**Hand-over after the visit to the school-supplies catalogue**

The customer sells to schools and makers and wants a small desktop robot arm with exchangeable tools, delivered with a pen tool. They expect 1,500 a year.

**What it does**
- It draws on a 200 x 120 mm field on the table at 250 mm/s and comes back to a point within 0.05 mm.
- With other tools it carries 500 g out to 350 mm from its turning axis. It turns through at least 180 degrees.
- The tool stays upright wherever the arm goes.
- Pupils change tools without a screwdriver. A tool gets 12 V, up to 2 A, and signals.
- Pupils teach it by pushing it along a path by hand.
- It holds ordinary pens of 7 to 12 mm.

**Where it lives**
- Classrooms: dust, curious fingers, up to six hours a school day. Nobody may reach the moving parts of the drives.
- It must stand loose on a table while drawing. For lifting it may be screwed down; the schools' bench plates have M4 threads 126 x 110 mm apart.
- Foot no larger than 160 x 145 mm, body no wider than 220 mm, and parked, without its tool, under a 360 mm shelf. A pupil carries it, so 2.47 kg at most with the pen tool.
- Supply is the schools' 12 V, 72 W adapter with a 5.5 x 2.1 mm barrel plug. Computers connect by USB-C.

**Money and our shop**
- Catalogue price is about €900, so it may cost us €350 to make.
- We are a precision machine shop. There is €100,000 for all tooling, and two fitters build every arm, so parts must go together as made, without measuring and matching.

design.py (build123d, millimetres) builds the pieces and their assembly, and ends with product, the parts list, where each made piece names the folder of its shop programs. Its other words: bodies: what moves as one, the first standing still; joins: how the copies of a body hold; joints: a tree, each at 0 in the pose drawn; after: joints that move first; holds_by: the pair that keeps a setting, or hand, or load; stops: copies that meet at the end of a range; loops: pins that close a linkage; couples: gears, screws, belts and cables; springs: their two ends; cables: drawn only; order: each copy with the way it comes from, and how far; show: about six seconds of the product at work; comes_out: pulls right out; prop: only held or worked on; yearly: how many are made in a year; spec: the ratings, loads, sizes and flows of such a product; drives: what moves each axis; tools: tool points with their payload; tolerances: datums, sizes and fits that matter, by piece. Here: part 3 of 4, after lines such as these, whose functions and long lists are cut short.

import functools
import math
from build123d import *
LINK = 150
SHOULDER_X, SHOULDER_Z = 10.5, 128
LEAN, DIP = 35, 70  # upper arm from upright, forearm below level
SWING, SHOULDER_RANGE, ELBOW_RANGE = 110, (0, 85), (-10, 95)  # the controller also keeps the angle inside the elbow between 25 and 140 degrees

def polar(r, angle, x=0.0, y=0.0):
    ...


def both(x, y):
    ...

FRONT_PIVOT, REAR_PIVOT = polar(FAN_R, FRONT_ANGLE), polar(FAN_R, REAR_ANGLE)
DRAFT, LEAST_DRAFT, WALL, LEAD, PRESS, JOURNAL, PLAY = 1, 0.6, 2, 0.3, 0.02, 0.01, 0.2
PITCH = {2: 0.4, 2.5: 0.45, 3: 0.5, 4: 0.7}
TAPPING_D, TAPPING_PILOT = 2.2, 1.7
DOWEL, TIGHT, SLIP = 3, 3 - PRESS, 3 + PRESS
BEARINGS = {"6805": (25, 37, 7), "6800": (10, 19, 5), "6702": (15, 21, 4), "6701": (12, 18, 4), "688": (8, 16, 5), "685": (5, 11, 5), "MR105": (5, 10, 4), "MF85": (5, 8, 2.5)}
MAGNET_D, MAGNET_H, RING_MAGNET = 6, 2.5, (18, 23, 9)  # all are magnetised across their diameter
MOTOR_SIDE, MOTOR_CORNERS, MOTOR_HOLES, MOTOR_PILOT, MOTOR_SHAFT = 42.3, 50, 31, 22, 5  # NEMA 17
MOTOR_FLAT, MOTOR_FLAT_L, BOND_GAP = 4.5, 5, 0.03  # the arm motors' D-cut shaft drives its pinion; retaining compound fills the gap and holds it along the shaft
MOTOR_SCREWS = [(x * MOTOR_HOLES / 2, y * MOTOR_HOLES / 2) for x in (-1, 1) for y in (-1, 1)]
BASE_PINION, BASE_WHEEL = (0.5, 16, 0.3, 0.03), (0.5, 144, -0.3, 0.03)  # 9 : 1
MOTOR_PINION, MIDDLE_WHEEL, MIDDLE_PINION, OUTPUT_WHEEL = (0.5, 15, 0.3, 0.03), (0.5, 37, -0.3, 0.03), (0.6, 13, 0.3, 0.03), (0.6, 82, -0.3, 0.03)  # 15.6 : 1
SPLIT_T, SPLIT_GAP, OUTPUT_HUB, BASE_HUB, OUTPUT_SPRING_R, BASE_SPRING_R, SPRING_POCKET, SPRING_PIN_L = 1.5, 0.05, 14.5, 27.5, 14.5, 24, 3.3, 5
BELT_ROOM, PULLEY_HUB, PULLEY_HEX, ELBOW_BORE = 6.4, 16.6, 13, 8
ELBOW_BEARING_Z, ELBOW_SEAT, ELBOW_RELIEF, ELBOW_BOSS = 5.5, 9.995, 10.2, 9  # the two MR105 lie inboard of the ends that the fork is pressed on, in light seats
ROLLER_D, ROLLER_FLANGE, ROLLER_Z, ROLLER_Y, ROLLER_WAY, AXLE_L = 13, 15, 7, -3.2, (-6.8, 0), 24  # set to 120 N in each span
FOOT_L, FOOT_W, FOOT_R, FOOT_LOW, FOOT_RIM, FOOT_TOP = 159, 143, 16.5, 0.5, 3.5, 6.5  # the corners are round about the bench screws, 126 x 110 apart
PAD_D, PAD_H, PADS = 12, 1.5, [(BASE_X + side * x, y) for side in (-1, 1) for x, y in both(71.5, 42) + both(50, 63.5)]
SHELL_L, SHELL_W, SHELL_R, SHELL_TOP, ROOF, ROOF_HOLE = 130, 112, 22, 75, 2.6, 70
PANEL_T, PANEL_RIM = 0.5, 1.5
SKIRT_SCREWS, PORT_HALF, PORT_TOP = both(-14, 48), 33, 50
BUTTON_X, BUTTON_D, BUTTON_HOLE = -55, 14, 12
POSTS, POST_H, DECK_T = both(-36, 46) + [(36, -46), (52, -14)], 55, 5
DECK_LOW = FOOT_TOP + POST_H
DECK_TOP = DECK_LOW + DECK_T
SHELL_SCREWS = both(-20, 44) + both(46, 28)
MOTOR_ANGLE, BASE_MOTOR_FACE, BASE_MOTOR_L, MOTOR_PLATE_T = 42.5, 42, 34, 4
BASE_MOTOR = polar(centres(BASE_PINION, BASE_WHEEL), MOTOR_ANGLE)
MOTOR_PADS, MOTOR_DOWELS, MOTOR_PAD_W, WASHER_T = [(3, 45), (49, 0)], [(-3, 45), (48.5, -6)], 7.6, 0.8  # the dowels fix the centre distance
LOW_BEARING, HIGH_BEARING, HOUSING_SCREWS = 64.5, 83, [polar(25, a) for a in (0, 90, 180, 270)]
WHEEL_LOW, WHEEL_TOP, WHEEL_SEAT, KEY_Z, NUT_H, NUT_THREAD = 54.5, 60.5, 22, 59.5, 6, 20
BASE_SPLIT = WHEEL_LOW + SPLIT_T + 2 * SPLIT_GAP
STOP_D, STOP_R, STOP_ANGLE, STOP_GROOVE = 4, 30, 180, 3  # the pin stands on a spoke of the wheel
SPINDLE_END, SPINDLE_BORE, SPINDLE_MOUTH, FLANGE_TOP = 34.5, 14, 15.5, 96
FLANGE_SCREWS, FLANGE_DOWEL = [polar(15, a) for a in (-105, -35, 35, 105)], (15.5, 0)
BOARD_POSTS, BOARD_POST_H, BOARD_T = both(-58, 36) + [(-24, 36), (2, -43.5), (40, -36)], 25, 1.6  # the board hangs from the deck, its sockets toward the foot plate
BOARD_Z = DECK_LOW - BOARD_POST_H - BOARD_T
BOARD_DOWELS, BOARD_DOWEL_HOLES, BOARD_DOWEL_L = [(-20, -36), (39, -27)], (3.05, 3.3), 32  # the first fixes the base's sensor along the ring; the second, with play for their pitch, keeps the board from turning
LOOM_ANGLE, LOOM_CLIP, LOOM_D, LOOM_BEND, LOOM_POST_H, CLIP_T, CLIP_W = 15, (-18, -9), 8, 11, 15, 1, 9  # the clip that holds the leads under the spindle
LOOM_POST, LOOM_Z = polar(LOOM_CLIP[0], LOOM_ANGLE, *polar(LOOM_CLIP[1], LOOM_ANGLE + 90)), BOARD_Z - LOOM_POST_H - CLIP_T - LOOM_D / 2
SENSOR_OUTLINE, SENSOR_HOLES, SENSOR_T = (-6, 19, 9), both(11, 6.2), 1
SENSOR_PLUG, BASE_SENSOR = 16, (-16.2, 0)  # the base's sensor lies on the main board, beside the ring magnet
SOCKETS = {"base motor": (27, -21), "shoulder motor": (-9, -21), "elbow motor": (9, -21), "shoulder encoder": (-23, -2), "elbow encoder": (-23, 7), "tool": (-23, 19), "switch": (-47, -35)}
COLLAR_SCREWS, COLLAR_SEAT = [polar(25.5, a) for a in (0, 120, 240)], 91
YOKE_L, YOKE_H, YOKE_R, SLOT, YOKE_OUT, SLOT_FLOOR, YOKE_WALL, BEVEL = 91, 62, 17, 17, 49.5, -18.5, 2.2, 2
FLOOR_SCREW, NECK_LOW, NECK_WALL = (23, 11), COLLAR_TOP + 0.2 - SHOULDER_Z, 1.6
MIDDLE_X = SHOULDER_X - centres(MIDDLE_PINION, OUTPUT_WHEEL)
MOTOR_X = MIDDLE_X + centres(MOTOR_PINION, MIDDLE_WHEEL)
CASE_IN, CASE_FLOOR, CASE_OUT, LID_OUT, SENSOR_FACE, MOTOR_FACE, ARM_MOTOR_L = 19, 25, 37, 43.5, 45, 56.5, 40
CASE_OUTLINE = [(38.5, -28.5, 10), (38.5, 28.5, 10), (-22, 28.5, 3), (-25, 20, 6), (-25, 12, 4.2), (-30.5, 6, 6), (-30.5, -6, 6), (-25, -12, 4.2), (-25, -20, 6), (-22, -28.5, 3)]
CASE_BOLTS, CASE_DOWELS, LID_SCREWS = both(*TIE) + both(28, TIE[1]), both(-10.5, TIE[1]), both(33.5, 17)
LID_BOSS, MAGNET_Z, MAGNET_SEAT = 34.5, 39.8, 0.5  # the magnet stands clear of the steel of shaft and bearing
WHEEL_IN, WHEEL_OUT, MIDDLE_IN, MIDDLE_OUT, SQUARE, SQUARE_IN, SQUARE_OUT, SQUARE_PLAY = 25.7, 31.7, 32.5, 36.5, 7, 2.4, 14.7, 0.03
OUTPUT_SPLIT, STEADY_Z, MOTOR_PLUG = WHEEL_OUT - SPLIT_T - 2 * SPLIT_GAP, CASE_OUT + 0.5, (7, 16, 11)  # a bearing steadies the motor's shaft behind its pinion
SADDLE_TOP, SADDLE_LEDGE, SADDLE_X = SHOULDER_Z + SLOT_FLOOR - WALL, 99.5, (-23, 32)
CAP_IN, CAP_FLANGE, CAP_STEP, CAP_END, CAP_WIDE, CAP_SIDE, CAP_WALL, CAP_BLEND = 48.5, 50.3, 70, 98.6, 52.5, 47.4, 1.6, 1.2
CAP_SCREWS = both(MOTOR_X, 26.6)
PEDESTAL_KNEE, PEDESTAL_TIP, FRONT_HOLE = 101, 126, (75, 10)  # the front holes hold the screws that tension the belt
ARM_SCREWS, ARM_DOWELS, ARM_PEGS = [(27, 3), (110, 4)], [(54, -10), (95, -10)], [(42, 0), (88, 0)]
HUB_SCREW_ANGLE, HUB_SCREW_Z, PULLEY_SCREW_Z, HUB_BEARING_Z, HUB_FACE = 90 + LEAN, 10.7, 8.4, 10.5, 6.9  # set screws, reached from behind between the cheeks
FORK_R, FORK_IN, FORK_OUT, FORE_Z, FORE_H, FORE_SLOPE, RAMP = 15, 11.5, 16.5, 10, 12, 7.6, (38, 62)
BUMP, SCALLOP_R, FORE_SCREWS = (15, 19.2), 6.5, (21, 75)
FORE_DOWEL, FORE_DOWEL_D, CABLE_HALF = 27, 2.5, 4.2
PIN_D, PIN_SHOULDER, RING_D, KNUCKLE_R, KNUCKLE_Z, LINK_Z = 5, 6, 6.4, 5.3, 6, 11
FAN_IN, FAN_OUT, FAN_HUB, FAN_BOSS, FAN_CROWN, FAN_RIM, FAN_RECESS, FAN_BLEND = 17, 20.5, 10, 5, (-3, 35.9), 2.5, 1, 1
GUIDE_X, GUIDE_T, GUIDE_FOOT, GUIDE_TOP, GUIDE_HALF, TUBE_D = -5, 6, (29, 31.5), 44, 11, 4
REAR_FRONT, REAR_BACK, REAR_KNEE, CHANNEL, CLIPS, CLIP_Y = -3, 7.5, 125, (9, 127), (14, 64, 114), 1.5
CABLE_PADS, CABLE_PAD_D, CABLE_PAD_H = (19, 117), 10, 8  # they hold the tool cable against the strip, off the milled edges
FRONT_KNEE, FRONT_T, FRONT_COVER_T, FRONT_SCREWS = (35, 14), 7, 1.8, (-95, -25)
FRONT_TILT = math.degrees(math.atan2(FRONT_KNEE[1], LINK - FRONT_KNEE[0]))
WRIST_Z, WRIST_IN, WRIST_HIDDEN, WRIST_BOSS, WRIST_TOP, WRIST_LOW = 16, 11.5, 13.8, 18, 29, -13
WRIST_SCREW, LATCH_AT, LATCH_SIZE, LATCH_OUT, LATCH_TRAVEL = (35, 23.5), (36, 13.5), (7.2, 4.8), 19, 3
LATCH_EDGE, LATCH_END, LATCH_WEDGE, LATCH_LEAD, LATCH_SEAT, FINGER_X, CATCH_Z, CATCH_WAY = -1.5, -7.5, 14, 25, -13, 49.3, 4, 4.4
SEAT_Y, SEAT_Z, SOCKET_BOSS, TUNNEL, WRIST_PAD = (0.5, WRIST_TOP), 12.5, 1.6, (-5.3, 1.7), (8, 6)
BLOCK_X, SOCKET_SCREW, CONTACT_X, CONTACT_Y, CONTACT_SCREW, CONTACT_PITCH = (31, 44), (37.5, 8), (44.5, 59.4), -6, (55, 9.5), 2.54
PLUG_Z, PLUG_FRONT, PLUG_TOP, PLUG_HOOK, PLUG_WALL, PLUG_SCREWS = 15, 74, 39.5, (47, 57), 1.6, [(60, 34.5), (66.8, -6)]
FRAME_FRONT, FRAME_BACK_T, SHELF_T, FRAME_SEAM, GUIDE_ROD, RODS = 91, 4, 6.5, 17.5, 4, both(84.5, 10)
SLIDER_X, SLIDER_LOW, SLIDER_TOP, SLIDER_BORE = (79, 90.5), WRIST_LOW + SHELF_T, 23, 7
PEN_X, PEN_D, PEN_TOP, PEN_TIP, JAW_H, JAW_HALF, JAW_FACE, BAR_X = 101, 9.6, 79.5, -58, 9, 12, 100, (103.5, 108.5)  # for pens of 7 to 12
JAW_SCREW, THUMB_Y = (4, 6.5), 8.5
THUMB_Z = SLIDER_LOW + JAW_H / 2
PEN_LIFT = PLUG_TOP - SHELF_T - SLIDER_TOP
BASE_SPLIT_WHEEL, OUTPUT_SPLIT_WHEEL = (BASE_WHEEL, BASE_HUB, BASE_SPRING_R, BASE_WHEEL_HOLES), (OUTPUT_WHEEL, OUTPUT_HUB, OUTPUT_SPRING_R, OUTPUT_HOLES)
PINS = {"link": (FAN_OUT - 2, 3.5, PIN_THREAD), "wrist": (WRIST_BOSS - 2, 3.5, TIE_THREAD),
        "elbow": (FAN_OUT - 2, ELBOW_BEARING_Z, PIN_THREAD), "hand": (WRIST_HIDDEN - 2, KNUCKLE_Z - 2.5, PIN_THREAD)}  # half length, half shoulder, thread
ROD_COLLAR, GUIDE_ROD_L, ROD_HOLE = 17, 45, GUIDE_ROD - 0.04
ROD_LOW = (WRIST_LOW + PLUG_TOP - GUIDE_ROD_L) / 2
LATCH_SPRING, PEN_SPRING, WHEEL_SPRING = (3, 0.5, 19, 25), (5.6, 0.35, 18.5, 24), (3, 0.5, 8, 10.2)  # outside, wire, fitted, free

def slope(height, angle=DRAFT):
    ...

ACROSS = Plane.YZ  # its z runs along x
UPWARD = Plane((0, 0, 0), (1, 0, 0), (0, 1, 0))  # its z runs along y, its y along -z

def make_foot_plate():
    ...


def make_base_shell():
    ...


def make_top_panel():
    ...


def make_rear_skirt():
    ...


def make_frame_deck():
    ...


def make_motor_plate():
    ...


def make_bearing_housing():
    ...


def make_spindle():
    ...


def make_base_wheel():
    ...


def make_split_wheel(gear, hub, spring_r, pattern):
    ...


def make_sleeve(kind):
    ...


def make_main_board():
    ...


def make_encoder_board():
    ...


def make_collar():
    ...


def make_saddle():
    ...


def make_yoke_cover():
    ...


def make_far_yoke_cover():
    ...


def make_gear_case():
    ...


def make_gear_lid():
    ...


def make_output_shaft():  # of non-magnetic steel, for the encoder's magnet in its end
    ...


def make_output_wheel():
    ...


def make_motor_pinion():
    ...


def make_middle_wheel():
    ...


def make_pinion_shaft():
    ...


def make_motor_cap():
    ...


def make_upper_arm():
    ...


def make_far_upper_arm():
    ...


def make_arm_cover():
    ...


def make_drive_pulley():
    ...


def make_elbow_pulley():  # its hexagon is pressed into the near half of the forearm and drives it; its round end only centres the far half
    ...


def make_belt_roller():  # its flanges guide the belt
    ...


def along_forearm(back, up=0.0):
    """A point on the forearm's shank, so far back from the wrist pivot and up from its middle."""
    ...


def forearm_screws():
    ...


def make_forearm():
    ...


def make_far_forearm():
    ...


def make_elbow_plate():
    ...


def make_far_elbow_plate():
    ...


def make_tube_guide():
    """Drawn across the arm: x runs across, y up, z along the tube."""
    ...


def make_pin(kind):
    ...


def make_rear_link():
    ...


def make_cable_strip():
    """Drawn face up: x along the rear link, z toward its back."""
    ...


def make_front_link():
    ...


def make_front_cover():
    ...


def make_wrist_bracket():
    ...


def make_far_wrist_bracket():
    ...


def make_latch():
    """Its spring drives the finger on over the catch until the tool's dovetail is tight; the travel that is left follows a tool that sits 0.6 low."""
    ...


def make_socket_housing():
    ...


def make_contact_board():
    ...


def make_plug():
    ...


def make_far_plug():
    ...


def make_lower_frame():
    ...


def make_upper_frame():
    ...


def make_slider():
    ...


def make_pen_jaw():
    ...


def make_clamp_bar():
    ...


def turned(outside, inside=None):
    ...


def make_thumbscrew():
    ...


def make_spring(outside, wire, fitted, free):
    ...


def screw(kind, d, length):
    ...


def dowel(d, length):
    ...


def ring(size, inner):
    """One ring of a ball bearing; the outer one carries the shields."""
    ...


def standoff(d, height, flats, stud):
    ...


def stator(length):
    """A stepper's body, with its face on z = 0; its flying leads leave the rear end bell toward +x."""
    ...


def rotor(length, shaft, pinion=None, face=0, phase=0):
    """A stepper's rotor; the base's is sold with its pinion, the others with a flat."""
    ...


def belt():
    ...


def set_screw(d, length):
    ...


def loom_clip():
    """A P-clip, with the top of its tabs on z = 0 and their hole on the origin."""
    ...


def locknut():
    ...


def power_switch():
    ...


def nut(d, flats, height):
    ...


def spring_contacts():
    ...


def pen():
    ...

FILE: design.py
# ================================================================ where everything stands
def frame(at, angle=0.0):
    """A link's place: its x and y in the arm's plane, its z toward the near side."""
    return Location(Plane.XZ) * Pos(*at) * Rot(0, 0, angle)


def plus(a, b):
    return a[0] + b[0], a[1] + b[1]


SHOULDER = (SHOULDER_X, SHOULDER_Z)
ELBOW = polar(LINK, 90 - LEAN, *SHOULDER)
HAND = polar(LINK, -DIP, *ELBOW)
FLIP, FORWARD = Rot(180, 0, 0), Location(ACROSS)
NEAR = frame((0, SHOULDER_Z))
CHEEKS = (NEAR, NEAR * FLIP)
UPPER, PULLEY = frame(SHOULDER, 90 - LEAN), frame(SHOULDER, 90 - LEAN + HUB_SCREW_ANGLE)
ROLLER, LOOM = UPPER * Pos(FRONT_HOLE[0], ROLLER_Y), Rot(0, 0, LOOM_ANGLE)
FORE, FAN, WRIST, TOOL = frame(ELBOW, -DIP), frame(ELBOW), frame(HAND), Pos(HAND[0], 0, HAND[1])
REAR, FRONT = frame(plus(SHOULDER, REAR_PIVOT), 90 - LEAN), frame(plus(HAND, FRONT_PIVOT), -DIP - FRONT_TILT)
PIVOTS = (REAR, FAN * Pos(*REAR_PIVOT), FAN * Pos(*FRONT_PIVOT), WRIST * Pos(*FRONT_PIVOT), WRIST)
SENSORS = [cheek * Pos(SHOULDER_X, 0, SENSOR_FACE + SENSOR_T) * FLIP for cheek in CHEEKS]
BASE_DRIVE = Pos(*BASE_MOTOR, BASE_MOTOR_FACE)
ARM_DRIVES = [cheek * Pos(MOTOR_X, 0, MOTOR_FACE) * FLIP for cheek in CHEEKS]
ARM_ROTORS = [drive * Rot(0, 0, 180 + 180 / MOTOR_PINION[1]) for drive in ARM_DRIVES]
PLUG_X, PLUG_LEVEL = min(x for x, _, _ in CASE_OUTLINE) - MOTOR_PLUG[0] / 2, LID_OUT - 4
# Each split wheel as (the face that its thick half is cut from, gear, radius of the springs, their side): in the cheeks they press the thick half the way that the arm's weight does
SPLITS = [(Pos(0, 0, BASE_SPLIT) * FLIP, BASE_WHEEL, BASE_SPRING_R, 1), *[(cheek * Pos(SHOULDER_X, 0, OUTPUT_SPLIT), OUTPUT_WHEEL, OUTPUT_SPRING_R, side) for cheek, side in zip(CHEEKS, (1, -1))]]


def spots(points, z, on=Location(), turn=Location()):
    return [on * Pos(x, y, z) * turn for x, y in points]


def pair(place, z):
    """On the near and on the far side of the middle plane."""
    return [place * Pos(0, 0, z), place * FLIP * Pos(0, 0, z)]


def in_cheeks(points, z, turn=Location()):
    return [place for cheek in CHEEKS for place in spots(points, z, cheek, turn)]


def tooth_play(gear):
    """By how many degrees a wheel can turn either way from the middle of its play."""
    return round(math.degrees(2 * gear[3] / gear[0] / gear[1]), 3)


THIN_HALVES = [face * Pos(0, 0, SPLIT_GAP) * Rot(0, 0, side * tooth_play(gear)) for face, gear, _, side in SPLITS]
WHEEL_SPRINGS = [face * Rot(0, 0, turn) * Pos(side * DOWEL / 2, r, -SPRING_POCKET / 2) * Rot(0, 90 * side, 0) for face, _, r, side in SPLITS for turn in (0, 180)]
BEARING_PLACES = {
    "6805": [Pos(0, 0, z) for z in (LOW_BEARING, HIGH_BEARING)],
    "6800": in_cheeks([(SHOULDER_X, 0)], CASE_IN + 1),
    "688": in_cheeks([(SHOULDER_X, 0)], LID_BOSS),
    "685": [cheek * Pos(MIDDLE_X, 0, z) for cheek in CHEEKS for z in (CASE_IN + 1, CASE_OUT)] + in_cheeks([(MOTOR_X, 0)], STEADY_Z),
    "6702": [UPPER * FLIP * Pos(0, 0, HUB_BEARING_Z), *pair(FAN, BELT_ROOM)],
    "6701": [UPPER * Pos(0, 0, SQUARE_IN)],
    "MR105": pair(FAN, ELBOW_BEARING_Z) + pair(ROLLER, ROLLER_Z - 4),
    "MF85": [place for pivot in PIVOTS for place in pair(pivot, PINS["link"][1])],
}

if __name__ == "__main__":
    def rings(size, inner):
        return [place * ring(size, inner) for place in BEARING_PLACES[size]]

    def copies(part, places):
        return [place * part for place in places]

    assembly = Compound(children=[
        make_foot_plate(),  # Foot plate-1
        *copies(turned([(PAD_D, -PAD_H), (PAD_D, 0)]), spots(PADS, PAD_H)),  # Foot pad
        *copies(standoff(4, POST_H, 7, 5), spots(POSTS, DECK_LOW, turn=FLIP)),  # Frame post
        *copies(screw("sunk", 4, 12), spots(POSTS, FOOT_LOW, turn=FLIP)),  # Foot screw
        *copies(standoff(3, BOARD_POST_H, 5.5, 5), spots(BOARD_POSTS, DECK_LOW, turn=FLIP)),  # Board post
        *copies(dowel(DOWEL, BOARD_DOWEL_L), spots(BOARD_DOWELS, DECK_TOP - BOARD_DOWEL_L)),  # Board dowel
        Pos(*LOOM_POST, BOARD_Z) * FLIP * standoff(3, LOOM_POST_H, 5.5, 5),  # Loom post-1
        Pos(*LOOM_POST, BOARD_Z + BOARD_T) * nut(3, 5.5, 2.4),  # Loom nut-1
        LOOM * Pos(*LOOM_CLIP, BOARD_Z - LOOM_POST_H) * loom_clip(),  # Loom clip-1
        Pos(0, 0, BOARD_Z) * make_main_board(),  # Main board-1
        *copies(screw("cap", 3, 6), spots(BOARD_POSTS, BOARD_Z, turn=FLIP) + spots([LOOM_POST], BOARD_Z - LOOM_POST_H - 2 * CLIP_T, turn=FLIP)),  # Board screw
        *copies(make_encoder_board(), SENSORS),  # Encoder board
        *copies(screw("cap", 2, 5), [place for board in SENSORS for place in spots(SENSOR_HOLES, 0, board, FLIP)]),  # Encoder screw
        *copies(turned([(MAGNET_D, 0), (MAGNET_D, MAGNET_H)]), in_cheeks([(SHOULDER_X, 0)], MAGNET_Z)),  # Magnet
        Pos(0, 0, SPINDLE_END) * turned(*[[(d, 0), (d, RING_MAGNET[2])] for d in RING_MAGNET[1::-1]]),  # Ring magnet-1
        make_rear_skirt(),  # Rear skirt-1
        *copies(screw("cap", 3, 6), spots(SKIRT_SCREWS, FOOT_TOP + WALL)),  # Skirt screw
        make_frame_deck(),  # Frame deck-1
        *copies(turned([(9, 0), (9, WASHER_T)], [(4.3, 0), (4.3, WASHER_T)]), spots(MOTOR_PADS, BASE_MOTOR_FACE - WASHER_T)),  # Drive washer
        *copies(screw("cap", 4, 25), spots(MOTOR_PADS, BASE_MOTOR_FACE - WASHER_T, turn=FLIP)),  # Drive screw
        make_bearing_housing(),  # Bearing housing-1
        *copies(screw("cap", 3, 8), spots(HOUSING_SCREWS, DECK_TOP + 3)),  # Housing screw
        *rings("6805", False),  # Spindle bearing outer
        *rings("6805", True),  # Spindle bearing inner
        Pos(0, 0, LOW_BEARING + 7) * make_sleeve("outer"),  # Outer spacer-1
        Pos(0, 0, LOW_BEARING + 7) * make_sleeve("inner"),  # Inner spacer-1
        make_spindle(),  # Spindle-1
        Pos(SPINDLE_BORE / 2 + LEAD, 0, KEY_Z) * FORWARD * dowel(DOWEL, 5),  # Wheel key-1
        make_base_wheel(),  # Base wheel-1
        THIN_HALVES[0] * make_split_wheel(*BASE_SPLIT_WHEEL),  # Base split wheel-1
        *copies(make_split_wheel(*OUTPUT_SPLIT_WHEEL), THIN_HALVES[1:]),  # Output split wheel
        *copies(dowel(DOWEL, SPRING_PIN_L), [place for half, split in zip(THIN_HALVES, SPLITS) for place in spots(both(0, split[2]), SPLIT_T + 0.4 - SPRING_PIN_L, half)]),  # Spring pin
        *copies(make_spring(*WHEEL_SPRING), WHEEL_SPRINGS),  # Wheel spring
        Pos(*polar(STOP_R, STOP_ANGLE), BASE_SPLIT) * dowel(STOP_D, 8),  # Stop pin-1
        *copies(dowel(DOWEL, 8), [Pos(*FLANGE_DOWEL, FLANGE_TOP - 4), NEAR * Pos(*CASE_DOWELS[1], CASE_IN - 3.8), NEAR * FLIP * Pos(*CASE_DOWELS[0], CASE_IN - 3.8), *spots(MOTOR_DOWELS, DECK_LOW - 4)]),  # Short dowel
        Pos(0, 0, WHEEL_LOW) * FLIP * locknut(),  # Locknut-1
        make_motor_plate(),  # Motor plate-1
        BASE_DRIVE * Rot(0, 0, -90) * stator(BASE_MOTOR_L),  # Base stator-1
        BASE_DRIVE * rotor(BASE_MOTOR_L, 20, BASE_PINION, 8, MOTOR_ANGLE),  # Base rotor-1
        *copies(screw("button", 3, 8), spots(MOTOR_SCREWS, MOTOR_PLATE_T, BASE_DRIVE)),  # Base motor screw
        make_base_shell(),  # Base shell-1
        *copies(screw("cap", 3, 6), spots(SHELL_SCREWS, DECK_TOP + WALL)),  # Shell screw
        Pos(BUTTON_X, 0, SHELL_TOP - PANEL_T) * power_switch(),  # Power switch-1
        Pos(BUTTON_X, 0, SHELL_TOP - ROOF - 2) * nut(BUTTON_HOLE, 14, 2),  # Switch nut-1
        Pos(0, 0, SHELL_TOP - PANEL_T) * make_top_panel(),  # Top panel-1
        make_collar(),  # Collar-1
        *copies(screw("cap", 3, 8), spots(COLLAR_SCREWS, COLLAR_SEAT, turn=FLIP)),  # Collar screw
        make_saddle(),  # Saddle-1
        *copies(screw("cap", 3, 10), spots(FLANGE_SCREWS, FLANGE_TOP + 6)),  # Saddle screw
        NEAR * make_yoke_cover(),  # Yoke cover-1
        NEAR * make_far_yoke_cover(),  # Far yoke cover-1
        *copies(screw("button", 3, 8), spots(both(*FLOOR_SCREW)[::-1], SHOULDER_Z + SLOT_FLOOR - 0.06)),  # Cover screw
        *copies(make_gear_case(), CHEEKS),  # Gear case
        *copies(make_gear_lid(), CHEEKS),  # Gear lid
        *copies(dowel(DOWEL, 10), in_cheeks(CASE_DOWELS, CASE_OUT - 5) + spots(ARM_DOWELS, -5, UPPER)),  # Dowel
        *copies(screw("cap", 3, 12), in_cheeks(LID_SCREWS, LID_OUT)),  # Lid screw
        *copies(screw("cap", 3, 30), spots(CASE_BOLTS[1::2], LID_OUT, CHEEKS[0]) + spots(CASE_BOLTS[::2], LID_OUT, CHEEKS[1])),  # Case bolt
        *copies(screw("cap", 3, 35), pair(REAR, LID_OUT)),  # Tie bolt
        *copies(make_output_shaft(), [PULLEY, PULLEY * FLIP]),  # Output shaft
        *copies(make_output_wheel(), in_cheeks([(SHOULDER_X, 0)], 0)),  # Output wheel
        *copies(make_pinion_shaft(), in_cheeks([(MIDDLE_X, 0)], 0, Rot(0, 0, 180 / MIDDLE_PINION[1]))),  # Pinion shaft
        *copies(make_middle_wheel(), in_cheeks([(MIDDLE_X, 0)], 0)),  # Middle wheel
        *rings("6800", False),  # Output bearing outer
        *rings("6800", True),  # Output bearing inner
        *rings("688", False),  # Lid bearing outer
        *rings("688", True),  # Lid bearing inner
        *rings("685", False),  # Pinion bearing outer
        *rings("685", True),  # Pinion bearing inner
        *copies(stator(ARM_MOTOR_L), ARM_DRIVES),  # Arm stator
        *copies(rotor(ARM_MOTOR_L, MOTOR_FACE - MIDDLE_IN, face=MOTOR_FLAT_L), ARM_ROTORS),  # Arm rotor
        *copies(make_motor_pinion(), [place * Pos(0, 0, MOTOR_FACE - CASE_OUT) for place in ARM_ROTORS]),  # Motor pinion
        *copies(Box(*MOTOR_PLUG), in_cheeks([(PLUG_X, 0)], PLUG_LEVEL)),  # Motor plug
        *copies(screw("cap", 3, 20), [place for drive in ARM_DRIVES for place in spots(MOTOR_SCREWS, 16, drive)]),  # Motor screw
        *copies(make_motor_cap(), CHEEKS),  # Motor cap
        *copies(screw("cap", 2, 6), in_cheeks(CAP_SCREWS, CAP_FLANGE)),  # Cap screw
        UPPER * make_upper_arm(),  # Upper arm-1
        UPPER * make_far_upper_arm(),  # Far upper arm-1
        *copies(screw("cap", 3, 16), spots(ARM_SCREWS, -9, UPPER, FLIP) + spots([WRIST_SCREW], 8, WRIST)),  # Link screw
        *copies(make_arm_cover(), pair(UPPER, 0)),  # Arm cover
        *rings("6702", False),  # Hub bearing outer
        *rings("6702", True),  # Hub bearing inner
        *rings("6701", False),  # Pulley bearing outer
        *rings("6701", True),  # Pulley bearing inner
        PULLEY * FLIP * make_drive_pulley(),  # Drive pulley-1
        PULLEY * Pos((SQUARE - SQUARE_PLAY) / 2 + 8, 0, HUB_SCREW_Z) * FORWARD * set_screw(4, 8),  # Hub screw-1
        PULLEY * Pos((SQUARE - SQUARE_PLAY) / 2 + 5, 0, -PULLEY_SCREW_Z) * FORWARD * set_screw(3, 5),  # Pulley screw-1
        FORE * make_elbow_pulley(),  # Elbow pulley-1
        UPPER * belt(),  # Belt-1
        ROLLER * make_belt_roller(),  # Belt roller-1
        ROLLER * Pos(0, 0, -AXLE_L / 2) * dowel(PIN_D, AXLE_L),  # Roller axle-1
        *copies(set_screw(3, 8), [ROLLER * Pos(0, -PIN_D / 2 - 8, side * FRONT_HOLE[1]) * Location(UPWARD) * FLIP for side in (1, -1)]),  # Tension screw
        FORE * Pos(*along_forearm(FORE_DOWEL, -2), -4) * dowel(FORE_DOWEL_D, 10),  # Forearm dowel-1
        FORE * make_forearm(),  # Forearm-1
        FORE * make_far_forearm(),  # Far forearm-1
        *copies(screw("cap", 2.5, 12), spots(forearm_screws(), -6, FORE, FLIP)),  # Forearm screw
        FAN * make_pin("elbow"),  # Elbow shaft-1
        *rings("MR105", False),  # Elbow bearing outer
        *rings("MR105", True),  # Elbow bearing inner
        FAN * make_elbow_plate(),  # Elbow plate-1
        FAN * make_far_elbow_plate(),  # Far elbow plate-1
        Pos(ELBOW[0] + GUIDE_X, 0, ELBOW[1]) * FORWARD * make_tube_guide(),  # Tube guide-1
        *copies(make_pin("link"), PIVOTS[1:3]),  # Plate pin
        *copies(make_pin("wrist"), PIVOTS[::3]),  # Link pin
        WRIST * make_pin("hand"),  # Wrist pin-1
        *copies(make_sleeve("tie"), pair(REAR, KNUCKLE_Z)),  # Tie sleeve
        *rings("MF85", False),  # Pivot bearing outer
        *rings("MF85", True),  # Pivot bearing inner
        *copies(screw("sunk", 3, 8), [place for pivot, z in zip((FAN, *PIVOTS[1:]), (FAN_OUT,) * 3 + (WRIST_BOSS, WRIST_HIDDEN)) for place in pair(pivot, z)]),  # Pivot screw
        REAR * make_rear_link(),  # Rear link-1
        *copies(turned([(CABLE_PAD_D, -CABLE_PAD_H), (CABLE_PAD_D, 0)]), spots([(x, 0) for x in CABLE_PADS], REAR_FRONT + 1.5, REAR * Location(UPWARD), FLIP)),  # Cable pad
        REAR * Location(UPWARD) * make_cable_strip(),  # Cable strip-1
        FRONT * make_front_link(),  # Front link-1
        FRONT * make_front_cover(),  # Front cover-1
        *copies(screw("pan", TAPPING_D, 6.5), spots([(x, 0) for x in FRONT_SCREWS], -FRONT_T / 2, FRONT * Location(UPWARD), FLIP) + spots(both(*CONTACT_SCREW), CONTACT_Y + SENSOR_T, TOOL)),  # Tapping screw
        WRIST * make_wrist_bracket(),  # Wrist bracket-1
        WRIST * make_far_wrist_bracket(),  # Far wrist bracket-1
        WRIST * make_latch(),  # Latch-1
        WRIST * Pos(*LATCH_AT, LATCH_SEAT) * make_spring(*LATCH_SPRING),  # Latch spring-1
        TOOL * Pos(sum(BLOCK_X) / 2, 0, TUNNEL[1]) * turned([(WRIST_PAD[0], -WRIST_PAD[1]), (WRIST_PAD[0], 0)]),  # Wrist pad-1
        WRIST * make_socket_housing(),  # Socket housing-1
        *copies(screw("sunk", 2.5, 10), spots(both(*SOCKET_SCREW)[::-1], WRIST_LOW, TOOL, FLIP)),  # Socket screw
        TOOL * Pos(0, 0, CONTACT_Y) * make_contact_board(),  # Contact board-1
        TOOL * Pos(CONTACT_SCREW[0], 0, CONTACT_Y + SENSOR_T) * spring_contacts(),  # Spring contacts-1
        WRIST * make_plug(),  # Tool plug-1
        WRIST * make_far_plug(),  # Far tool plug-1
        *copies(screw("pan", TAPPING_D, 9.5), spots(PLUG_SCREWS, WALL, WRIST)),  # Plug screw
        TOOL * Pos(0, 0, WRIST_LOW) * make_lower_frame(),  # Lower frame-1
        TOOL * Pos(0, 0, PLUG_TOP) * FLIP * make_upper_frame(),  # Upper frame-1
        *copies(dowel(GUIDE_ROD, GUIDE_ROD_L), spots(RODS, ROD_LOW, TOOL)),  # Guide rod
        *copies(make_sleeve("spring"), spots(RODS, ROD_COLLAR, TOOL)),  # Spring collar
        TOOL * make_slider(),  # Slider-1
        TOOL * Pos(*RODS[0], SLIDER_TOP - 4) * make_sleeve("slider"),  # Slider bush-1
        TOOL * Pos(*RODS[1], SLIDER_TOP - 4) * make_sleeve("relieved"),  # Relieved bush-1
        *copies(make_spring(*PEN_SPRING), spots(RODS, ROD_COLLAR - PEN_SPRING[2], TOOL)),  # Pen spring
        TOOL * make_pen_jaw(),  # Pen jaw-1
        *copies(screw("button", 3, 8), [TOOL * Pos(SLIDER_X[1] + 2.5, side * JAW_SCREW[0], JAW_SCREW[1]) * FORWARD for side in (-1, 1)]),  # Jaw screw
        TOOL * make_clamp_bar(),  # Clamp bar-1
        *copies(make_thumbscrew(), [TOOL * Pos(BAR_X[1], side * THUMB_Y, THUMB_Z) * FORWARD for side in (-1, 1)]),  # Thumbscrew
        TOOL * Pos(PEN_X, 0, 0) * pen(),  # Pen-1
    ])


# ================================================================ the product
def made(name, material, finish, **more):
    return {name: {"folder": name.lower().replace(" ", "_"), "material": material, "finish": finish, **more}}


def thread(male, d, start, end, at=(0, 0), pitch=None):
    return {"male": male, "d": d, "pitch": pitch or PITCH[d], "from": [*at, start], "to": [*at, end]}


def post(d, height, stud, grams):
    return {"bought": f"hexagon standoff M{d} x {height}, male-female", "material": "aluminium", "finish": "aluminium", "grams": grams, "threads": [thread(True, d, 0, -stud), thread(False, d, height, height - 3 * d)]}


def stepper(name, length, torque, amps, shaft, grams):
    unit = f"stepper motor NEMA 17 x {length}, 1.8 deg, {torque} N m, {amps} A, for a 12 V driver, with flying leads and {shaft}"
    return {f"{name} stator": {"bought": unit, "finish": "dark grey paint", "material": "steel", "grams": grams[0], "threads": [thread(False, 3, 0, -5, at) for at in MOTOR_SCREWS]},
            f"{name} rotor": {"bought": unit, "finish": "steel", "material": "steel", "grams": grams[1]}}


def bearing(name, size):
    bore, outside, width = BEARINGS[size]
    unit = f"BEARING {size}" if size in ("6805", "6800", "688", "685") else f"ball bearing {size}ZZ {bore} x {outside} x {width}"
    return {f"{name} bearing {which}": {"bought": unit, "finish": "steel", "material": "bearing steel 100Cr6"} for which in ("outer", "inner")}


def n(name, *numbers):
    return [f"{name}-{k}" for k in numbers or (1,)]


def one(*names):
    return [f"{name}-1" for name in names]


def upto(name, last, first=1):
    return n(name, *range(first, last + 1))


def whole(name, k):
    return [f"{name} bearing outer-{k}", f"{name} bearing inner-{k}"]


def seated(name, k, housing, shaft):
    return [[f"{name} bearing outer-{k}", housing, "press"], [f"{name} bearing inner-{k}", shaft, "press"]]


def put(copies, way=None, travel=40, **more):
    return {"put": [copies] if isinstance(copies, str) else copies, **({"from": [round(v, 6) for v in way], "travel": travel} if way else {}), **more}


def group(name, *steps):
    return {"group": name, "steps": list(steps)}


def world(place, *point):
    return [round(v, 3) for v in (place * Pos(*point)).position]


def way_of(place, *way):
    return tuple((place * Pos(*way)).position - place.position)


def hinge(name, on, moves, place, **more):
    return {"name": name, "type": "hinge", "on": on, "moves": moves, "at": world(place, 0, 0, 0), "axis": [0, 1, 0], **more}


def lead(d, colour, *stations):
    """A cable through (body, place, x, y, z), heading from each station's forerunner to its follower."""
    points = [Vector(world(*s[1:])) for s in stations]
    ways = [((points[min(k + 1, len(points) - 1)] - p).normalized() if k < len(points) - 1 else Vector()) + ((p - points[k - 1]).normalized() if k else Vector()) for k, p in enumerate(points)]
    return {"d": d, "finish": f"{colour} rubber", "through": [[s[0], list(p), [round(v, 3) for v in w.normalized()]] for s, p, w in zip(stations, points, ways)]}


def on(body, place, *points):
    return [(body, place, *p) for p in points]


UP, DOWN, NEAR_SIDE, FAR_SIDE, AHEAD = (0, 0, 1), (0, 0, -1), (0, -1, 0), (0, 1, 0), (1, 0, 0)
FLOOR, PLUG_END, SLOT_WAY, BEHIND = Location(), BOARD_Z - 8, [round(slope(1, LEAST_DRAFT), 6), 0, 1], (-1, 0, 0)


def from_board(socket, *way, y=0.0):
    """Down from a plug under the main board, and on through those points."""
    x0, y0 = SOCKETS[socket]
    return on("base", FLOOR, (x0, y0 + y, PLUG_END), *way)


def up_the_spindle(x, y):
    """Through the clip, up the bore, where the leads twist over 60 mm, and back along the saddle; x and y are the lead's place in the bundle."""
    r, low, high = LOOM_BEND + x, LOOM_Z + LOOM_BEND, SADDLE_LEDGE - 6.4
    bend = [(r * math.sin(a) - LOOM_BEND, y, r * math.cos(a)) for a in (0, math.pi / 4, math.pi / 2)]
    return [*on("base", LOOM, (LOOM_CLIP[0] - CLIP_W / 2 - 1, y, low - r), *[(px, y, low - drop) for px, _, drop in bend], (x, y, SPINDLE_END)),
            *on("turret", FLOOR, *[(px, y, high + rise) for px, _, rise in bend[::-1]], (-21, y, high + r))]

def cheek_leads(k, name):
    """Motor and encoder of one cheek; the far one's y is turned over. The motor's four flying leads lie flat under the cap's bulge."""
    side, cheek, end = 2 * k - 1, CHEEKS[k], MOTOR_PLUG[1] / 2
    here = lambda *points: on("turret", cheek, *[(x, -side * y, z) for x, y, z in points])
    x, y = SOCKETS[f"{name} motor"]
    loop = [(x - 2.5, y - 1 - k, 20), (x - 10, y - 4 - 3 * k, 16.7), (-26 - 2 * k, -26 - 3 * k, 16.7), (-34 - 3 * k, -20 - k, 16.7), (-31.5 - 2 * k, -11.5 + 3 * k, 16.8)]
    motor = lead(3, "black", *from_board(f"{name} motor", *loop), *up_the_spindle(-1.9, side * 1.5),
                 *here((-28.5, -25, 4.6), (-31.5, -24.5, 12), (-31.5, -24.3, 28), (-33, -21, 36.5), (PLUG_X, -14, PLUG_LEVEL), (PLUG_X, -end, PLUG_LEVEL)))
    flank = MOTOR_X + MOTOR_SIDE / 2 + 1
    cores = [lead(1.2, "black", *here((PLUG_X, end, PLUG_LEVEL + c), (PLUG_X, 12.5 - c / 2, 41 + c), (PLUG_X + 0.5, 13 - c, 45.3 + c / 2), (-30.5 + c / 2, 8 + c / 2, 47), (-26, 5.2 + c, 48), (-19, 5.2 + c, 51.5), (2, 5.2 + c, 52.5),
                                      (12.5, 3 + c, 52.5), (flank, c, MOTOR_FACE + 1), (flank, c, MOTOR_FACE + ARM_MOTOR_L - 9))) for c in (-1.8, -0.6, 0.6, 1.8)]
    x, y = SOCKETS[f"{name} encoder"]
    loop = [(x - 2, y + 0.5, 22), (x - 8, y + 2, 18), (-39 - 3 * k, y - 1, 14), (-39 - 3 * k, -7.5, 13), (-32, -9 + 2 * k, 13)]
    encoder = lead(2, "grey", *from_board(f"{name} encoder", *loop), *up_the_spindle(1.9, side),
                   *here((-25.8, -23, 4.5), (-27.8, -25.6, 12), (-27.8, -25.6, 34), (-29, -21.5, 43), (-28.5, -12, 45.2), (-24, -3, 45.3), (-13, 5, 46), (0, 5, 48.5), (14, 2, 50), (23, 0, 47.35), (31.5, 0, 47.3), (35.5, 0, 45), (33.5, 0, 43), (SHOULDER_X + SENSOR_PLUG + 3, 0, 43.3)))
    return [motor, *cores, encoder]


def tool_core(y):
    """One of the five cores of the flat tool cable, with a bow behind the shoulder, a loop over the elbow and another inside the wrist."""
    flat = lambda body, place, *points: on(body, place, *[(a, b, -y) for a, b in points])
    x0, y0 = SOCKETS["tool"]
    start = from_board("tool", (x0 - 2, y0 + y, 22), (x0 - 9, y0 + y - 1, 19), (-44 - y / 2, 10 + y, 17), (-47 - y, -2, 16), (-42 - y / 2, -9.5 + y, 15), (-32, -8.6 + y, LOOM_Z - 0.25), y=y)
    return lead(1.2, "black", *start, *up_the_spindle(0.25, y), *flat("turret", NEAR, (-30, -23.3), (-33.8, -21.8), (-35, -17), (-39.5, -7), (-43, 5), (-40, 17), (-32, 23)),
                *flat("rear link", REAR, *[(x, REAR_BACK - 0.6) for x in (2, *CABLE_PADS, LINK - 8)], (LINK + 1, 7.4)),
                *flat("elbow plates", FAN, (-22, 34.5), (-12, 34.6), (GUIDE_X, 34), (2, 37), (7, 44.5), (12.5, 45.5), (15.5, 38), (14.5, 20)),
                *flat("forearm", FORE, (1, FORK_R + 1), (7, 14.8), (14, 13.6), (22, 13.4), (32, 13), along_forearm(100, 1.5), along_forearm(FORE_SCREWS[1], 2.5), along_forearm(FORE_SCREWS[0], 2.5), along_forearm(14, 2.8), along_forearm(10, 5.5), along_forearm(9, 9)),
                *flat("wrist", WRIST, (15, 12.5), (22.5, 13.5), (27, 8.5), (22.5, 3.5), (16, 1.5), (12.5, -4), (16.5, -9), (23.5, -7.5), *[(x, TUNNEL[0] + 0.6) for x in (BLOCK_X[0] - 1, BLOCK_X[1] - 2)], (CONTACT_X[0] + 1.5, CONTACT_Y + 1.8)))


def split_steps(k, wheel, way):
    """Springs into a wheel's pockets, then its thin half with the two pins."""
    return [put(n("Wheel spring", 2 * k + 1, 2 * k + 2), way, 10), put(wheel, way, 10), put(n("Spring pin", 2 * k + 1, 2 * k + 2), way, 10)]


def gearbox(k):
    """The open case slides in, its square into the hub or pulley, which the closed arm holds centred; magnet and lid follow."""
    out, into = (NEAR_SIDE, FAR_SIDE) if k == 1 else (FAR_SIDE, NEAR_SIDE)
    return [group(f"wheel {k}", put(n("Output wheel", k)), *split_steps(k, n("Output split wheel", k), out)),
            group(f"output {k}", put(n("Output shaft", k)), put(f"@wheel {k}", into)),
            group(f"idler {k}", put(n("Pinion shaft", k)), put(n("Middle wheel", k), out, 15)),
            group(f"lid {k}", put(n("Gear lid", k)), put(whole("Lid", k), into, 10), put(whole("Pinion", 2 * k), into, 10), put(n("Encoder board", k), out, 20), put(n("Encoder screw", 2 * k - 1, 2 * k), out, 20),
                  put(whole("Pinion", k + 4), into, 10), put([f"Arm stator-{k}", f"Arm rotor-{k}"], out, 30), put(upto("Motor screw", 4 * k, 4 * k - 3), into, 30), put(n("Motor pinion", k), into, 10)),
            group(f"gearbox {k}", put(n("Gear case", k)), put(whole("Output", k), out, 25), put(whole("Pinion", 2 * k - 1), out, 25), put(f"@output {k}", out), put(f"@idler {k}", out, 25),
                  put(n("Dowel", 2 * k - 1, 2 * k), out, 10)),
            put(f"@gearbox {k}", out, 55), put(n("Magnet", k), out, 15), put(f"@lid {k}", out, 25),
            put([*n("Lid screw", 2 * k - 1, 2 * k), *n("Case bolt", 2 * k - 1, 2 * k), f"Tie bolt-{k}"], out, 95), put(n("Motor plug", k), out, 25)]


def pivot_steps(k, pin):
    return [put(pin, NEAR_SIDE), put(whole("Pivot", 2 * k - 1), NEAR_SIDE, 25), put(whole("Pivot", 2 * k), FAR_SIDE, 25)]


def gear_train(k, name):
    return ({f"{name} idler": [f"Pinion shaft-{k}", f"Middle wheel-{k}", *n("Pinion bearing inner", 2 * k - 1, 2 * k)], f"{name} rotor": [f"Arm rotor-{k}", f"Motor pinion-{k}", f"Pinion bearing inner-{k + 4}"]},
            [hinge(f"{name} idler", "turret", f"{name} idler", CHEEKS[k - 1] * Pos(MIDDLE_X, 0, CASE_FLOOR)), hinge(f"{name} rotor", "turret", f"{name} rotor", ARM_DRIVES[k - 1])],
            [{"follows": f"{name} idler", "drive": name, "ratio": -OUTPUT_WHEEL[1] / MIDDLE_PINION[1], "between": [f"Pinion shaft-{k}", f"Output wheel-{k}"]},
             {"follows": f"{name} rotor", "drive": f"{name} idler", "ratio": -MIDDLE_WHEEL[1] / MOTOR_PINION[1], "between": [f"Motor pinion-{k}", f"Middle wheel-{k}"]}])


def output(k):
    return [f"Output shaft-{k}", f"Output wheel-{k}", f"Magnet-{k}", f"Output bearing inner-{k}", f"Lid bearing inner-{k}", *thin_half(k)]


def thin_half(k):
    """A split wheel's thin half, its pins and the springs that they bear on; it moves by no more than the teeth's play."""
    return [f"Output split wheel-{k}" if k else "Base split wheel-1", *n("Spring pin", 2 * k + 1, 2 * k + 2), *n("Wheel spring", 2 * k + 1, 2 * k + 2)]


def forearm_limits(side, position):
    """The wrist bearing's seat and the dowel's hole, from the parting face."""
    bores = [[LINK, 0, 3 * side], [*(round(v, 3) for v in along_forearm(FORE_DOWEL, -2)), 3 * side]]
    return {"general": "ISO 2768-mK", "datums": [[*(round(v, 3) for v in along_forearm(50, -5.2)), 0], *bores], "features": [{"at": at, "size": "H7", "position": position} for at in bores]}


def pen_at(reach, height, swing):
    """The three axes that put the pen's tip so far from the base axis and so high."""
    dx, dz = reach - PEN_X - SHOULDER_X, height - PEN_TIP - SHOULDER_Z
    rise, fold = math.degrees(math.atan2(dz, dx)), math.degrees(math.acos(math.hypot(dx, dz) / 2 / LINK))
    return {"base": swing, "shoulder": round(90 - rise - fold - LEAN, 2), "elbow": round(fold - rise - DIP, 2)}


AL, STRONG_AL, BLACK, WHITE, DARK = "aluminium 6061-T6", "aluminium 7075-T6", "black anodised", "#f1f1f2 plastic", "#17181a plastic"
SHOULDER_TRAIN, ELBOW_TRAIN = gear_train(1, "shoulder"), gear_train(2, "elbow")
PIVOT_PINS = ["Link pin-1", "Plate pin-1", "Plate pin-2", "Link pin-2", "Wrist pin-1"]
PIVOT_EYES = ["Rear link-1"] * 4 + ["Front link-1"] * 4 + ["Forearm-1", "Far forearm-1"]
BASE_RATIO = BASE_WHEEL[1] / BASE_PINION[1]

product = {
    "name": "Desktop robot arm with pen module",
    "yearly": 1500,
    "pieces": {
        **{k: v for name in ("Foot plate", "Upper arm", "Far upper arm", "Forearm", "Far forearm", "Elbow plate", "Far elbow plate", "Rear link", "Front link", "Wrist bracket", "Far wrist bracket", "Slider", "Pen jaw")
           for k, v in made(name, AL, BLACK).items()},
        **{k: v for name in ("Frame deck", "Motor plate", "Bearing housing", "Outer spacer", "Inner spacer", "Saddle", "Gear case", "Gear lid", "Drive pulley", "Elbow pulley", "Belt roller") for k, v in made(name, AL, "aluminium").items()},
        **{k: v for name in ("Base shell", "Collar", "Yoke cover", "Far yoke cover", "Arm cover", "Front cover", "Socket housing", "Tool plug", "Far tool plug", "Lower frame", "Upper frame") for k, v in made(name, "ABS", WHITE).items()},
        **{k: v for name in ("Rear skirt", "Motor cap", "Cable strip") for k, v in made(name, "ABS", DARK).items()},
        **{k: v for name in ("Elbow shaft", "Plate pin", "Link pin", "Wrist pin", "Tie sleeve", "Spring collar", "Output shaft") for k, v in made(name, "stainless steel 303", "stainless steel").items()},
        **{k: v for name in ("Output wheel", "Middle wheel", "Pinion shaft", "Motor pinion") for k, v in made(name, "case-hardening steel 16MnCr5", "blackened steel").items()},
        **{k: v for name in ("Main board", "Encoder board", "Contact board") for k, v in made(name, "FR4", "green plastic").items()},
        **made("Top panel", "PC", "#2b2d31 plastic"), **made("Tube guide", "PA6", DARK), **made("Latch", "acetal (POM)", DARK),
        **made("Spindle", STRONG_AL, "aluminium", threads=[thread(True, NUT_THREAD, 48, 54, pitch=1)]), **made("Base wheel", STRONG_AL, "grey anodised"), **made("Clamp bar", STRONG_AL, BLACK),
        **made("Base split wheel", STRONG_AL, "grey anodised"), **made("Output split wheel", STRONG_AL, "grey anodised"),
        **made("Slider bush", "phosphor bronze", "bronze"), **made("Relieved bush", "phosphor bronze", "bronze"),
        **made("Thumbscrew", "stainless steel 303", "stainless steel", threads=[thread(True, 3, -1.2, -14)]),
        **made("Latch spring", "spring steel", "steel"), **made("Wheel spring", "spring steel", "steel"), **made("Pen spring", "stainless steel 304", "stainless steel"),
        **{name: {"bought": size, "finish": "blackened steel"} for name, size in {
            "Board screw": "ISO4762 M3x6", "Skirt screw": "ISO4762 M3x6", "Shell screw": "ISO4762 M3x6", "Encoder screw": "ISO4762 M2x5", "Cap screw": "ISO4762 M2x6", "Drive screw": "ISO4762 M4x25", "Foot screw": "ISO10642 M4x12",
            "Housing screw": "ISO4762 M3x8", "Collar screw": "ISO4762 M3x8", "Saddle screw": "ISO4762 M3x10", "Lid screw": "ISO4762 M3x12", "Link screw": "ISO4762 M3x16", "Motor screw": "ISO4762 M3x20",
            "Case bolt": "ISO4762 M3x30", "Tie bolt": "ISO4762 M3x35", "Forearm screw": "ISO4762 M2.5x12", "Base motor screw": "ISO7380 M3x8", "Jaw screw": "ISO7380 M3x8", "Pivot screw": "ISO10642 M3x8",
            "Hub screw": "ISO4026 M4x8", "Pulley screw": "ISO4026 M3x5", "Tension screw": "ISO4026 M3x8"}.items()},
        **{name: {"bought": size} for name, size in {
            "Cover screw": "ISO7380 M3x8", "Socket screw": "ISO10642 M2.5x10", "Tapping screw": "TAPPING 2.2x6.5", "Plug screw": "TAPPING 2.2x9.5", "Wheel key": "ISO2338 3x5", "Stop pin": "ISO2338 4x8", "Short dowel": "ISO2338 3x8", "Dowel": "ISO2338 3x10",
            "Spring pin": "ISO2338 3x5", "Board dowel": "ISO2338 3x32", "Roller axle": "ISO2338 5x24", "Forearm dowel": "ISO2338 2.5x10", "Guide rod": "ISO2338 4x45", "Drive washer": "ISO7089 M4", "Foot pad": "FOOT 12x1.5", "Cable pad": "FOOT 10x8", "Wrist pad": "FOOT 8x6", "Loom nut": "ISO4032 M3"}.items()},
        **bearing("Spindle", "6805"), **bearing("Output", "6800"), **bearing("Lid", "688"), **bearing("Pinion", "685"), **bearing("Hub", "6702"), **bearing("Pulley", "6701"), **bearing("Elbow", "MR105"), **bearing("Pivot", "MF85"),
        **stepper("Base", BASE_MOTOR_L, 0.28, 1.3, f"a {BASE_PINION[1]}-tooth steel pinion", (170, 50)), **stepper("Arm", ARM_MOTOR_L, 0.42, 1.5, f"a D-cut shaft, {MOTOR_FLAT} across the flat for its last {MOTOR_FLAT_L} mm", (215, 65)),
        "Frame post": post(4, POST_H, 5, 6), "Board post": post(3, BOARD_POST_H, 5, 2), "Loom post": post(3, LOOM_POST_H, 5, 1),
        "Magnet": {"bought": "encoder magnet, NdFeB disc 6 x 2.5, diametrically magnetised", "finish": "nickel", "material": "steel", "grams": 0.5},
        "Ring magnet": {"bought": "encoder magnet, NdFeB N35 ring 23 x 18 x 9, diametrically magnetised", "finish": "nickel", "material": "steel", "grams": 11},
        "Belt": {"bought": "timing belt 381-3GT, 12 wide, glass cord", "finish": "black rubber", "material": "rubber", "grams": 11},
        "Loom clip": {"bought": "nylon P-clip for 8 mm", "finish": WHITE, "material": "PA6", "grams": 0.6},
        "Motor plug": {"bought": "keyed wire-to-wire plug and socket, 4 poles, 3 A, with adhesive mount", "finish": DARK, "material": "PA6", "grams": 1},
        "Locknut": {"bought": "bearing locknut KM4, M20 x 1", "finish": "steel", "material": "steel", "grams": 19, "threads": [thread(False, NUT_THREAD, 0, NUT_H, pitch=1)]},
        "Power switch": {"bought": "latching push switch 12 mm, 24 V 2 A", "finish": WHITE, "material": "plastic", "grams": 5, "threads": [thread(True, BUTTON_HOLE, 0, -12, pitch=0.75)]},
        "Switch nut": {"bought": "panel nut M12 x 0.75", "finish": "steel", "material": "steel", "grams": 1, "threads": [thread(False, BUTTON_HOLE, 0, 2, pitch=0.75)]},
        "Spring contacts": {"bought": "spring-pin connector, 5 poles at 2.54 mm, 3 A", "finish": "brass", "material": "brass", "grams": 0.4},
        "Pen": {"bought": "rollerball pen, 9.6 mm barrel", "finish": "#1c2466 plastic", "material": "PP", "grams": 9, "prop": True},
    },
    "bodies": {
        "base": one("Foot plate"),
        "base rotor": one("Base rotor"),
        "turret": [*one("Spindle", "Inner spacer", "Wheel key", "Base wheel", "Locknut", "Ring magnet", "Collar", "Saddle", "Yoke cover", "Far yoke cover", "Link pin"), "Stop pin-1", *thin_half(0), *upto("Short dowel", 3), *upto("Collar screw", 3), *upto("Motor screw", 8), *upto("Pinion bearing outer", 6),
                   *(c for name in ("Spindle bearing inner", "Cover screw", "Gear case", "Gear lid", "Tie bolt", "Tie sleeve", "Output bearing outer", "Lid bearing outer", "Arm stator", "Motor cap", "Pivot bearing inner", "Encoder board", "Motor plug") for c in upto(name, 2)),
                   *(c for name in ("Saddle screw", "Dowel", "Lid screw", "Case bolt", "Encoder screw", "Cap screw") for c in upto(name, 4))],
        "upper arm": [*output(1), *one("Upper arm", "Far upper arm", "Hub screw", "Pulley bearing inner", "Belt", "Roller axle"), *upto("Hub bearing outer", 3), *n("Dowel", 5, 6), *upto("Link screw", 2), *upto("Arm cover", 2),
                      *upto("Tension screw", 2), *n("Elbow bearing inner", 3, 4)],
        "drive pulley": [*output(2), *one("Drive pulley", "Pulley screw", "Hub bearing inner", "Pulley bearing outer")],
        **SHOULDER_TRAIN[0], **ELBOW_TRAIN[0],
        "belt roller": ["Belt roller-1", *n("Elbow bearing outer", 3, 4)],
        "elbow plates": [*one("Elbow plate", "Far elbow plate", "Elbow shaft", "Tube guide"), *upto("Plate pin", 2), *upto("Elbow bearing inner", 2), *upto("Pivot bearing inner", 6, 3), *upto("Pivot screw", 6)],
        "forearm": [*one("Forearm", "Far forearm", "Elbow pulley", "Forearm dowel"), *upto("Forearm screw", 3), *n("Hub bearing inner", 2, 3), *upto("Elbow bearing outer", 2), *n("Pivot bearing outer", 9, 10)],
        "rear link": [*one("Rear link", "Cable strip"), *upto("Cable pad", 2), *upto("Pivot bearing outer", 4)],
        "front link": [*one("Front link", "Front cover"), *upto("Tapping screw", 2), *upto("Pivot bearing outer", 8, 5)],
        "wrist": [*one("Wrist bracket", "Far wrist bracket", "Wrist pin", "Socket housing", "Contact board", "Spring contacts", "Latch spring", "Wrist pad"), "Link pin-2", "Link screw-3", *upto("Socket screw", 2), *n("Tapping screw", 3, 4), *upto("Pivot bearing inner", 10, 7), *upto("Pivot screw", 10, 7)],
        "latch": one("Latch"),
        "tool": [*one("Tool plug", "Far tool plug", "Lower frame", "Upper frame"), *upto("Plug screw", 2), *upto("Guide rod", 2), *upto("Spring collar", 2), *upto("Pen spring", 2)],
        "pen slider": [*one("Slider", "Pen jaw", "Clamp bar", "Pen", "Slider bush", "Relieved bush"), *upto("Jaw screw", 2), *upto("Thumbscrew", 2)],
    },
    # Screws that clamp only metal, the set screws and the locknut are set with medium threadlocker; those through plastics go in dry, to 0.1 N m (M2, M2.5) or 0.2 N m (M3). The gears are greased
    "joins": [
        *[[c, "Foot plate-1", "glue"] for c in upto("Foot pad", 8)], ["Top panel-1", "Base shell-1", "glue"], ["Ring magnet-1", "Spindle-1", "glue"],
        ["Spindle bearing outer-1", "Bearing housing-1", "press"], ["Spindle bearing outer-2", "Bearing housing-1", "press"], ["Wheel key-1", "Spindle-1", "press"],
        ["Stop pin-1", "Base wheel-1", "press"], ["Short dowel-1", "Spindle-1", "press"], ["Short dowel-2", "Saddle-1", "press"], ["Short dowel-3", "Saddle-1", "press"],
        *[[c, "Frame deck-1", "press"] for c in n("Short dowel", 4, 5) + upto("Board dowel", 2)], *[[pin, thin_half(k)[0], "press"] for k in range(3) for pin in thin_half(k)[1:3]],
        *[join for k in (1, 2) for join in (
            [f"Magnet-{k}", f"Output shaft-{k}", "glue"], [f"Output wheel-{k}", f"Output shaft-{k}", "press"], [f"Middle wheel-{k}", f"Pinion shaft-{k}", "press"],
            [f"Dowel-{2 * k - 1}", f"Gear case-{k}", "press"], [f"Dowel-{2 * k}", f"Gear case-{k}", "press"], [f"Dowel-{k + 4}", "Far upper arm-1", "press"],
            *seated("Output", k, f"Gear case-{k}", f"Output shaft-{k}"), [f"Lid bearing outer-{k}", f"Gear lid-{k}", "press"],
            [f"Pinion bearing outer-{2 * k - 1}", f"Gear case-{k}", "press"], [f"Pinion bearing outer-{2 * k}", f"Gear lid-{k}", "press"],
            [f"Motor pinion-{k}", f"Arm rotor-{k}", "glue"], [f"Motor plug-{k}", f"Gear lid-{k}", "glue"],
            [f"Elbow bearing outer-{k}", "Elbow pulley-1", "press"], *seated("Elbow", k + 2, "Belt roller-1", "Roller axle-1"),
            [f"Spring collar-{k}", f"Guide rod-{k}", "press"], [f"Guide rod-{k}", "Lower frame-1", "press"], [f"Guide rod-{k}", "Upper frame-1", "press"])],
        ["Elbow pulley-1", "Far forearm-1", "press"], ["Elbow pulley-1", "Forearm-1", "press"], ["Forearm dowel-1", "Far forearm-1", "press"], ["Pulley bearing outer-1", "Drive pulley-1", "press"],
        ["Slider bush-1", "Slider-1", "press"], ["Relieved bush-1", "Slider-1", "press"], ["Arm cover-1", "Upper arm-1", "glue"], ["Arm cover-2", "Far upper arm-1", "glue"],
        *[[f"Hub bearing outer-{k + 1}", f"{link}-1", "press"] for k, link in enumerate(("Far upper arm", "Upper arm", "Far upper arm"))],
        *[[f"Pivot bearing outer-{k + 1}", eye, "press"] for k, eye in enumerate(PIVOT_EYES)],
        ["Cable strip-1", "Rear link-1", "snap"], *[[c, "Rear link-1", "glue"] for c in upto("Cable pad", 2)], ["Wrist pad-1", "Wrist bracket-1", "glue"], ["Spring contacts-1", "Contact board-1", "solder"],
    ],
    "joints": [
        {"name": "base", "type": "hinge", "on": "base", "moves": "turret", "at": [0, 0, HIGH_BEARING], "axis": [0, 0, 1], "range": [-SWING, SWING]},
        hinge("shoulder", "turret", "upper arm", UPPER, range=[a - LEAN for a in SHOULDER_RANGE]),
        hinge("elbow", "turret", "drive pulley", PULLEY, range=[a - DIP for a in ELBOW_RANGE]),
        {"name": "base rotor", "type": "hinge", "on": "base", "moves": "base rotor", "at": world(BASE_DRIVE, 0, 0, 0), "axis": [0, 0, 1]},
        *SHOULDER_TRAIN[1], *ELBOW_TRAIN[1],
        hinge("plates", "upper arm", "elbow plates", FAN), hinge("forearm", "elbow plates", "forearm", FAN), hinge("wrist", "forearm", "wrist", WRIST),
        hinge("belt roller", "upper arm", "belt roller", ROLLER), hinge("rear link", "turret", "rear link", REAR), hinge("front link", "elbow plates", "front link", PIVOTS[2]),
        {"name": "latch", "type": "slide", "on": "wrist", "moves": "latch", "at": world(WRIST, *LATCH_AT, 0), "axis": [0, 1, 0], "range": [0, LATCH_TRAVEL]},
        {"name": "tool change", "type": "slide", "on": "wrist", "moves": "tool", "at": world(TOOL, CONTACT_SCREW[0], 0, LATCH_AT[1]), "axis": SLOT_WAY, "range": [0, 35], "comes_out": True, "after": {"latch": LATCH_TRAVEL},
         "holds_by": one("Latch", "Far tool plug")},
        {"name": "pen lift", "type": "slide", "on": "tool", "moves": "pen slider", "at": world(TOOL, RODS[0][0], 0, 0), "axis": [0, 0, 1], "range": [0, PEN_LIFT]},
    ],
    "stops": [{"joint": "latch", "at": 0, "between": one("Latch", "Far tool plug")}, {"joint": "latch", "at": LATCH_TRAVEL, "between": one("Latch", "Far wrist bracket")},
              {"joint": "tool change", "at": 0, "between": one("Tool plug", "Wrist bracket")},
              {"joint": "pen lift", "at": 0, "between": one("Slider", "Lower frame")}, {"joint": "pen lift", "at": PEN_LIFT, "between": one("Slider", "Upper frame")}],
    "loops": [{"between": bodies, "at": world(place, 0, 0, 0), "axis": [0, 1, 0]} for bodies, place in ((["rear link", "elbow plates"], PIVOTS[1]), (["front link", "wrist"], PIVOTS[3]))],
    "couples": [{"follows": "base rotor", "drive": "base", "ratio": -BASE_RATIO, "between": one("Base rotor", "Base wheel")}, *SHOULDER_TRAIN[2], *ELBOW_TRAIN[2],
                {"follows": "forearm", "drive": "elbow", "between": one("Elbow pulley", "Drive pulley"), "belt": "Belt-1"}],
    # peak: holding torque x ratio x 0.96 a stage; rated: 0.7 of that, at drawing speed; at full speed about 0.4 is left
    "drives": [{"joint": "base", "by": one("Base stator", "Base rotor"), "rated": 1.7, "peak": 2.4, "speed": 95, "brake": False},
               *[{"joint": name, "by": [f"Arm stator-{k}", f"Arm rotor-{k}"], "rated": 4.2, "peak": 6, "speed": 190, "brake": False} for k, name in ((1, "shoulder"), (2, "elbow"))]],
    # The payload is that of the gripping tools, put at the pen's tip; for it, the plate is screwed to the table by its corner holes
    "tools": [{"on": "Pen-1", "at": world(TOOL, PEN_X, 0, PEN_TIP), "payload_kg": 0.5}],
    "springs": [{"copy": "Latch spring-1", "from": ["wrist", world(WRIST, *LATCH_AT, LATCH_SEAT)], "to": ["latch", world(WRIST, *LATCH_AT, LATCH_SEAT + LATCH_SPRING[2])]},
                *[{"copy": f"Pen spring-{k + 1}", "from": ["tool", world(TOOL, *rod, ROD_COLLAR)], "to": ["pen slider", world(TOOL, *rod, ROD_COLLAR - PEN_SPRING[2])]} for k, rod in enumerate(RODS)]],
    # Rails: 12 V 6 A from the outside adapter at the barrel jack, fused, switched by a MOSFET that the power switch opens, so that the switch cuts all drives;
    # 5 V 2 A from a step-down converter on the main board, for the touch screen; 3.3 V 0.5 A from that, for controller, radio and encoders.
    # A 13 V suppressor across the switched rail takes what back-driven motors generate and shorts a reversed supply; each USB-C socket has an ESD array
    # Base, shoulder and elbow motors (1.3, 1.5 and 1.5 A): a TMC2226 each, by a 3 mm four-core lead; in each cheek a plug joins it to the motor's own leads. A fourth TMC2226 feeds the 12-pin port, whose 12 V has a 2 A resettable fuse.
    # Shoulder and elbow encoders (AS5600, 7 mA): an analogue input each, by a 2 mm three-core lead. Base encoder (MA730, 12 mA): on the main board, on the controller's SPI. Power switch: a 2 mm two-core lead to the MOSFET's gate.
    # The MA730 sees about 99 mT radially and 41 mT tangentially. At the final test, and after the board has been off, the controller steps the base through its swing, writes the bias trim (BCT, about 151) over SPI,
    # and stores the zero, which takes up how the ring was glued on, and a table of the error that is left.
    # Tool: 12 V 2 A through a resettable fuse and a high-side switch that is off until a tool answers, ground, a switched return and two signals, by the five cores of the flat cable; the pen module uses none.
    # There are no brakes and no fan. Two two-pole relays on the main board short the four windings of the arm motors; the switched rail opens them before the drivers are enabled, and they close when power goes.
    # The stop button comes in the box, on a lead between the adapter and the barrel jack.
    # The loom is dropped down the spindle before the yoke's covers close, and plugged from below before the foot plate goes on. The tool cable is threaded up the arm with its crimped contacts bare; at the wrist they click into the housing of a latching 3 A plug.
    "cables": [
        lead(3, "black", *from_board("base motor", (27.3, -19, 20), (28.5, -11, 15.5), (BASE_MOTOR[0], -2, 15), (BASE_MOTOR[0], BASE_MOTOR[1] - MOTOR_SIDE / 2 - 2, BASE_MOTOR_FACE - BASE_MOTOR_L + 7))),
        lead(2, "red", *from_board("switch", (-47, -37, 21.5), (-47.5, -42.5, 20.5), (-48, -47, 26), (-48, -46, 42), (-50, -38, 50), (-52, -18, 51), (BUTTON_X, -6, 51), (BUTTON_X, 0, SHELL_TOP - PANEL_T - 17))),
        *cheek_leads(0, "shoulder"), *cheek_leads(1, "elbow"), *[tool_core(1.2 * k) for k in range(-2, 3)],
    ],
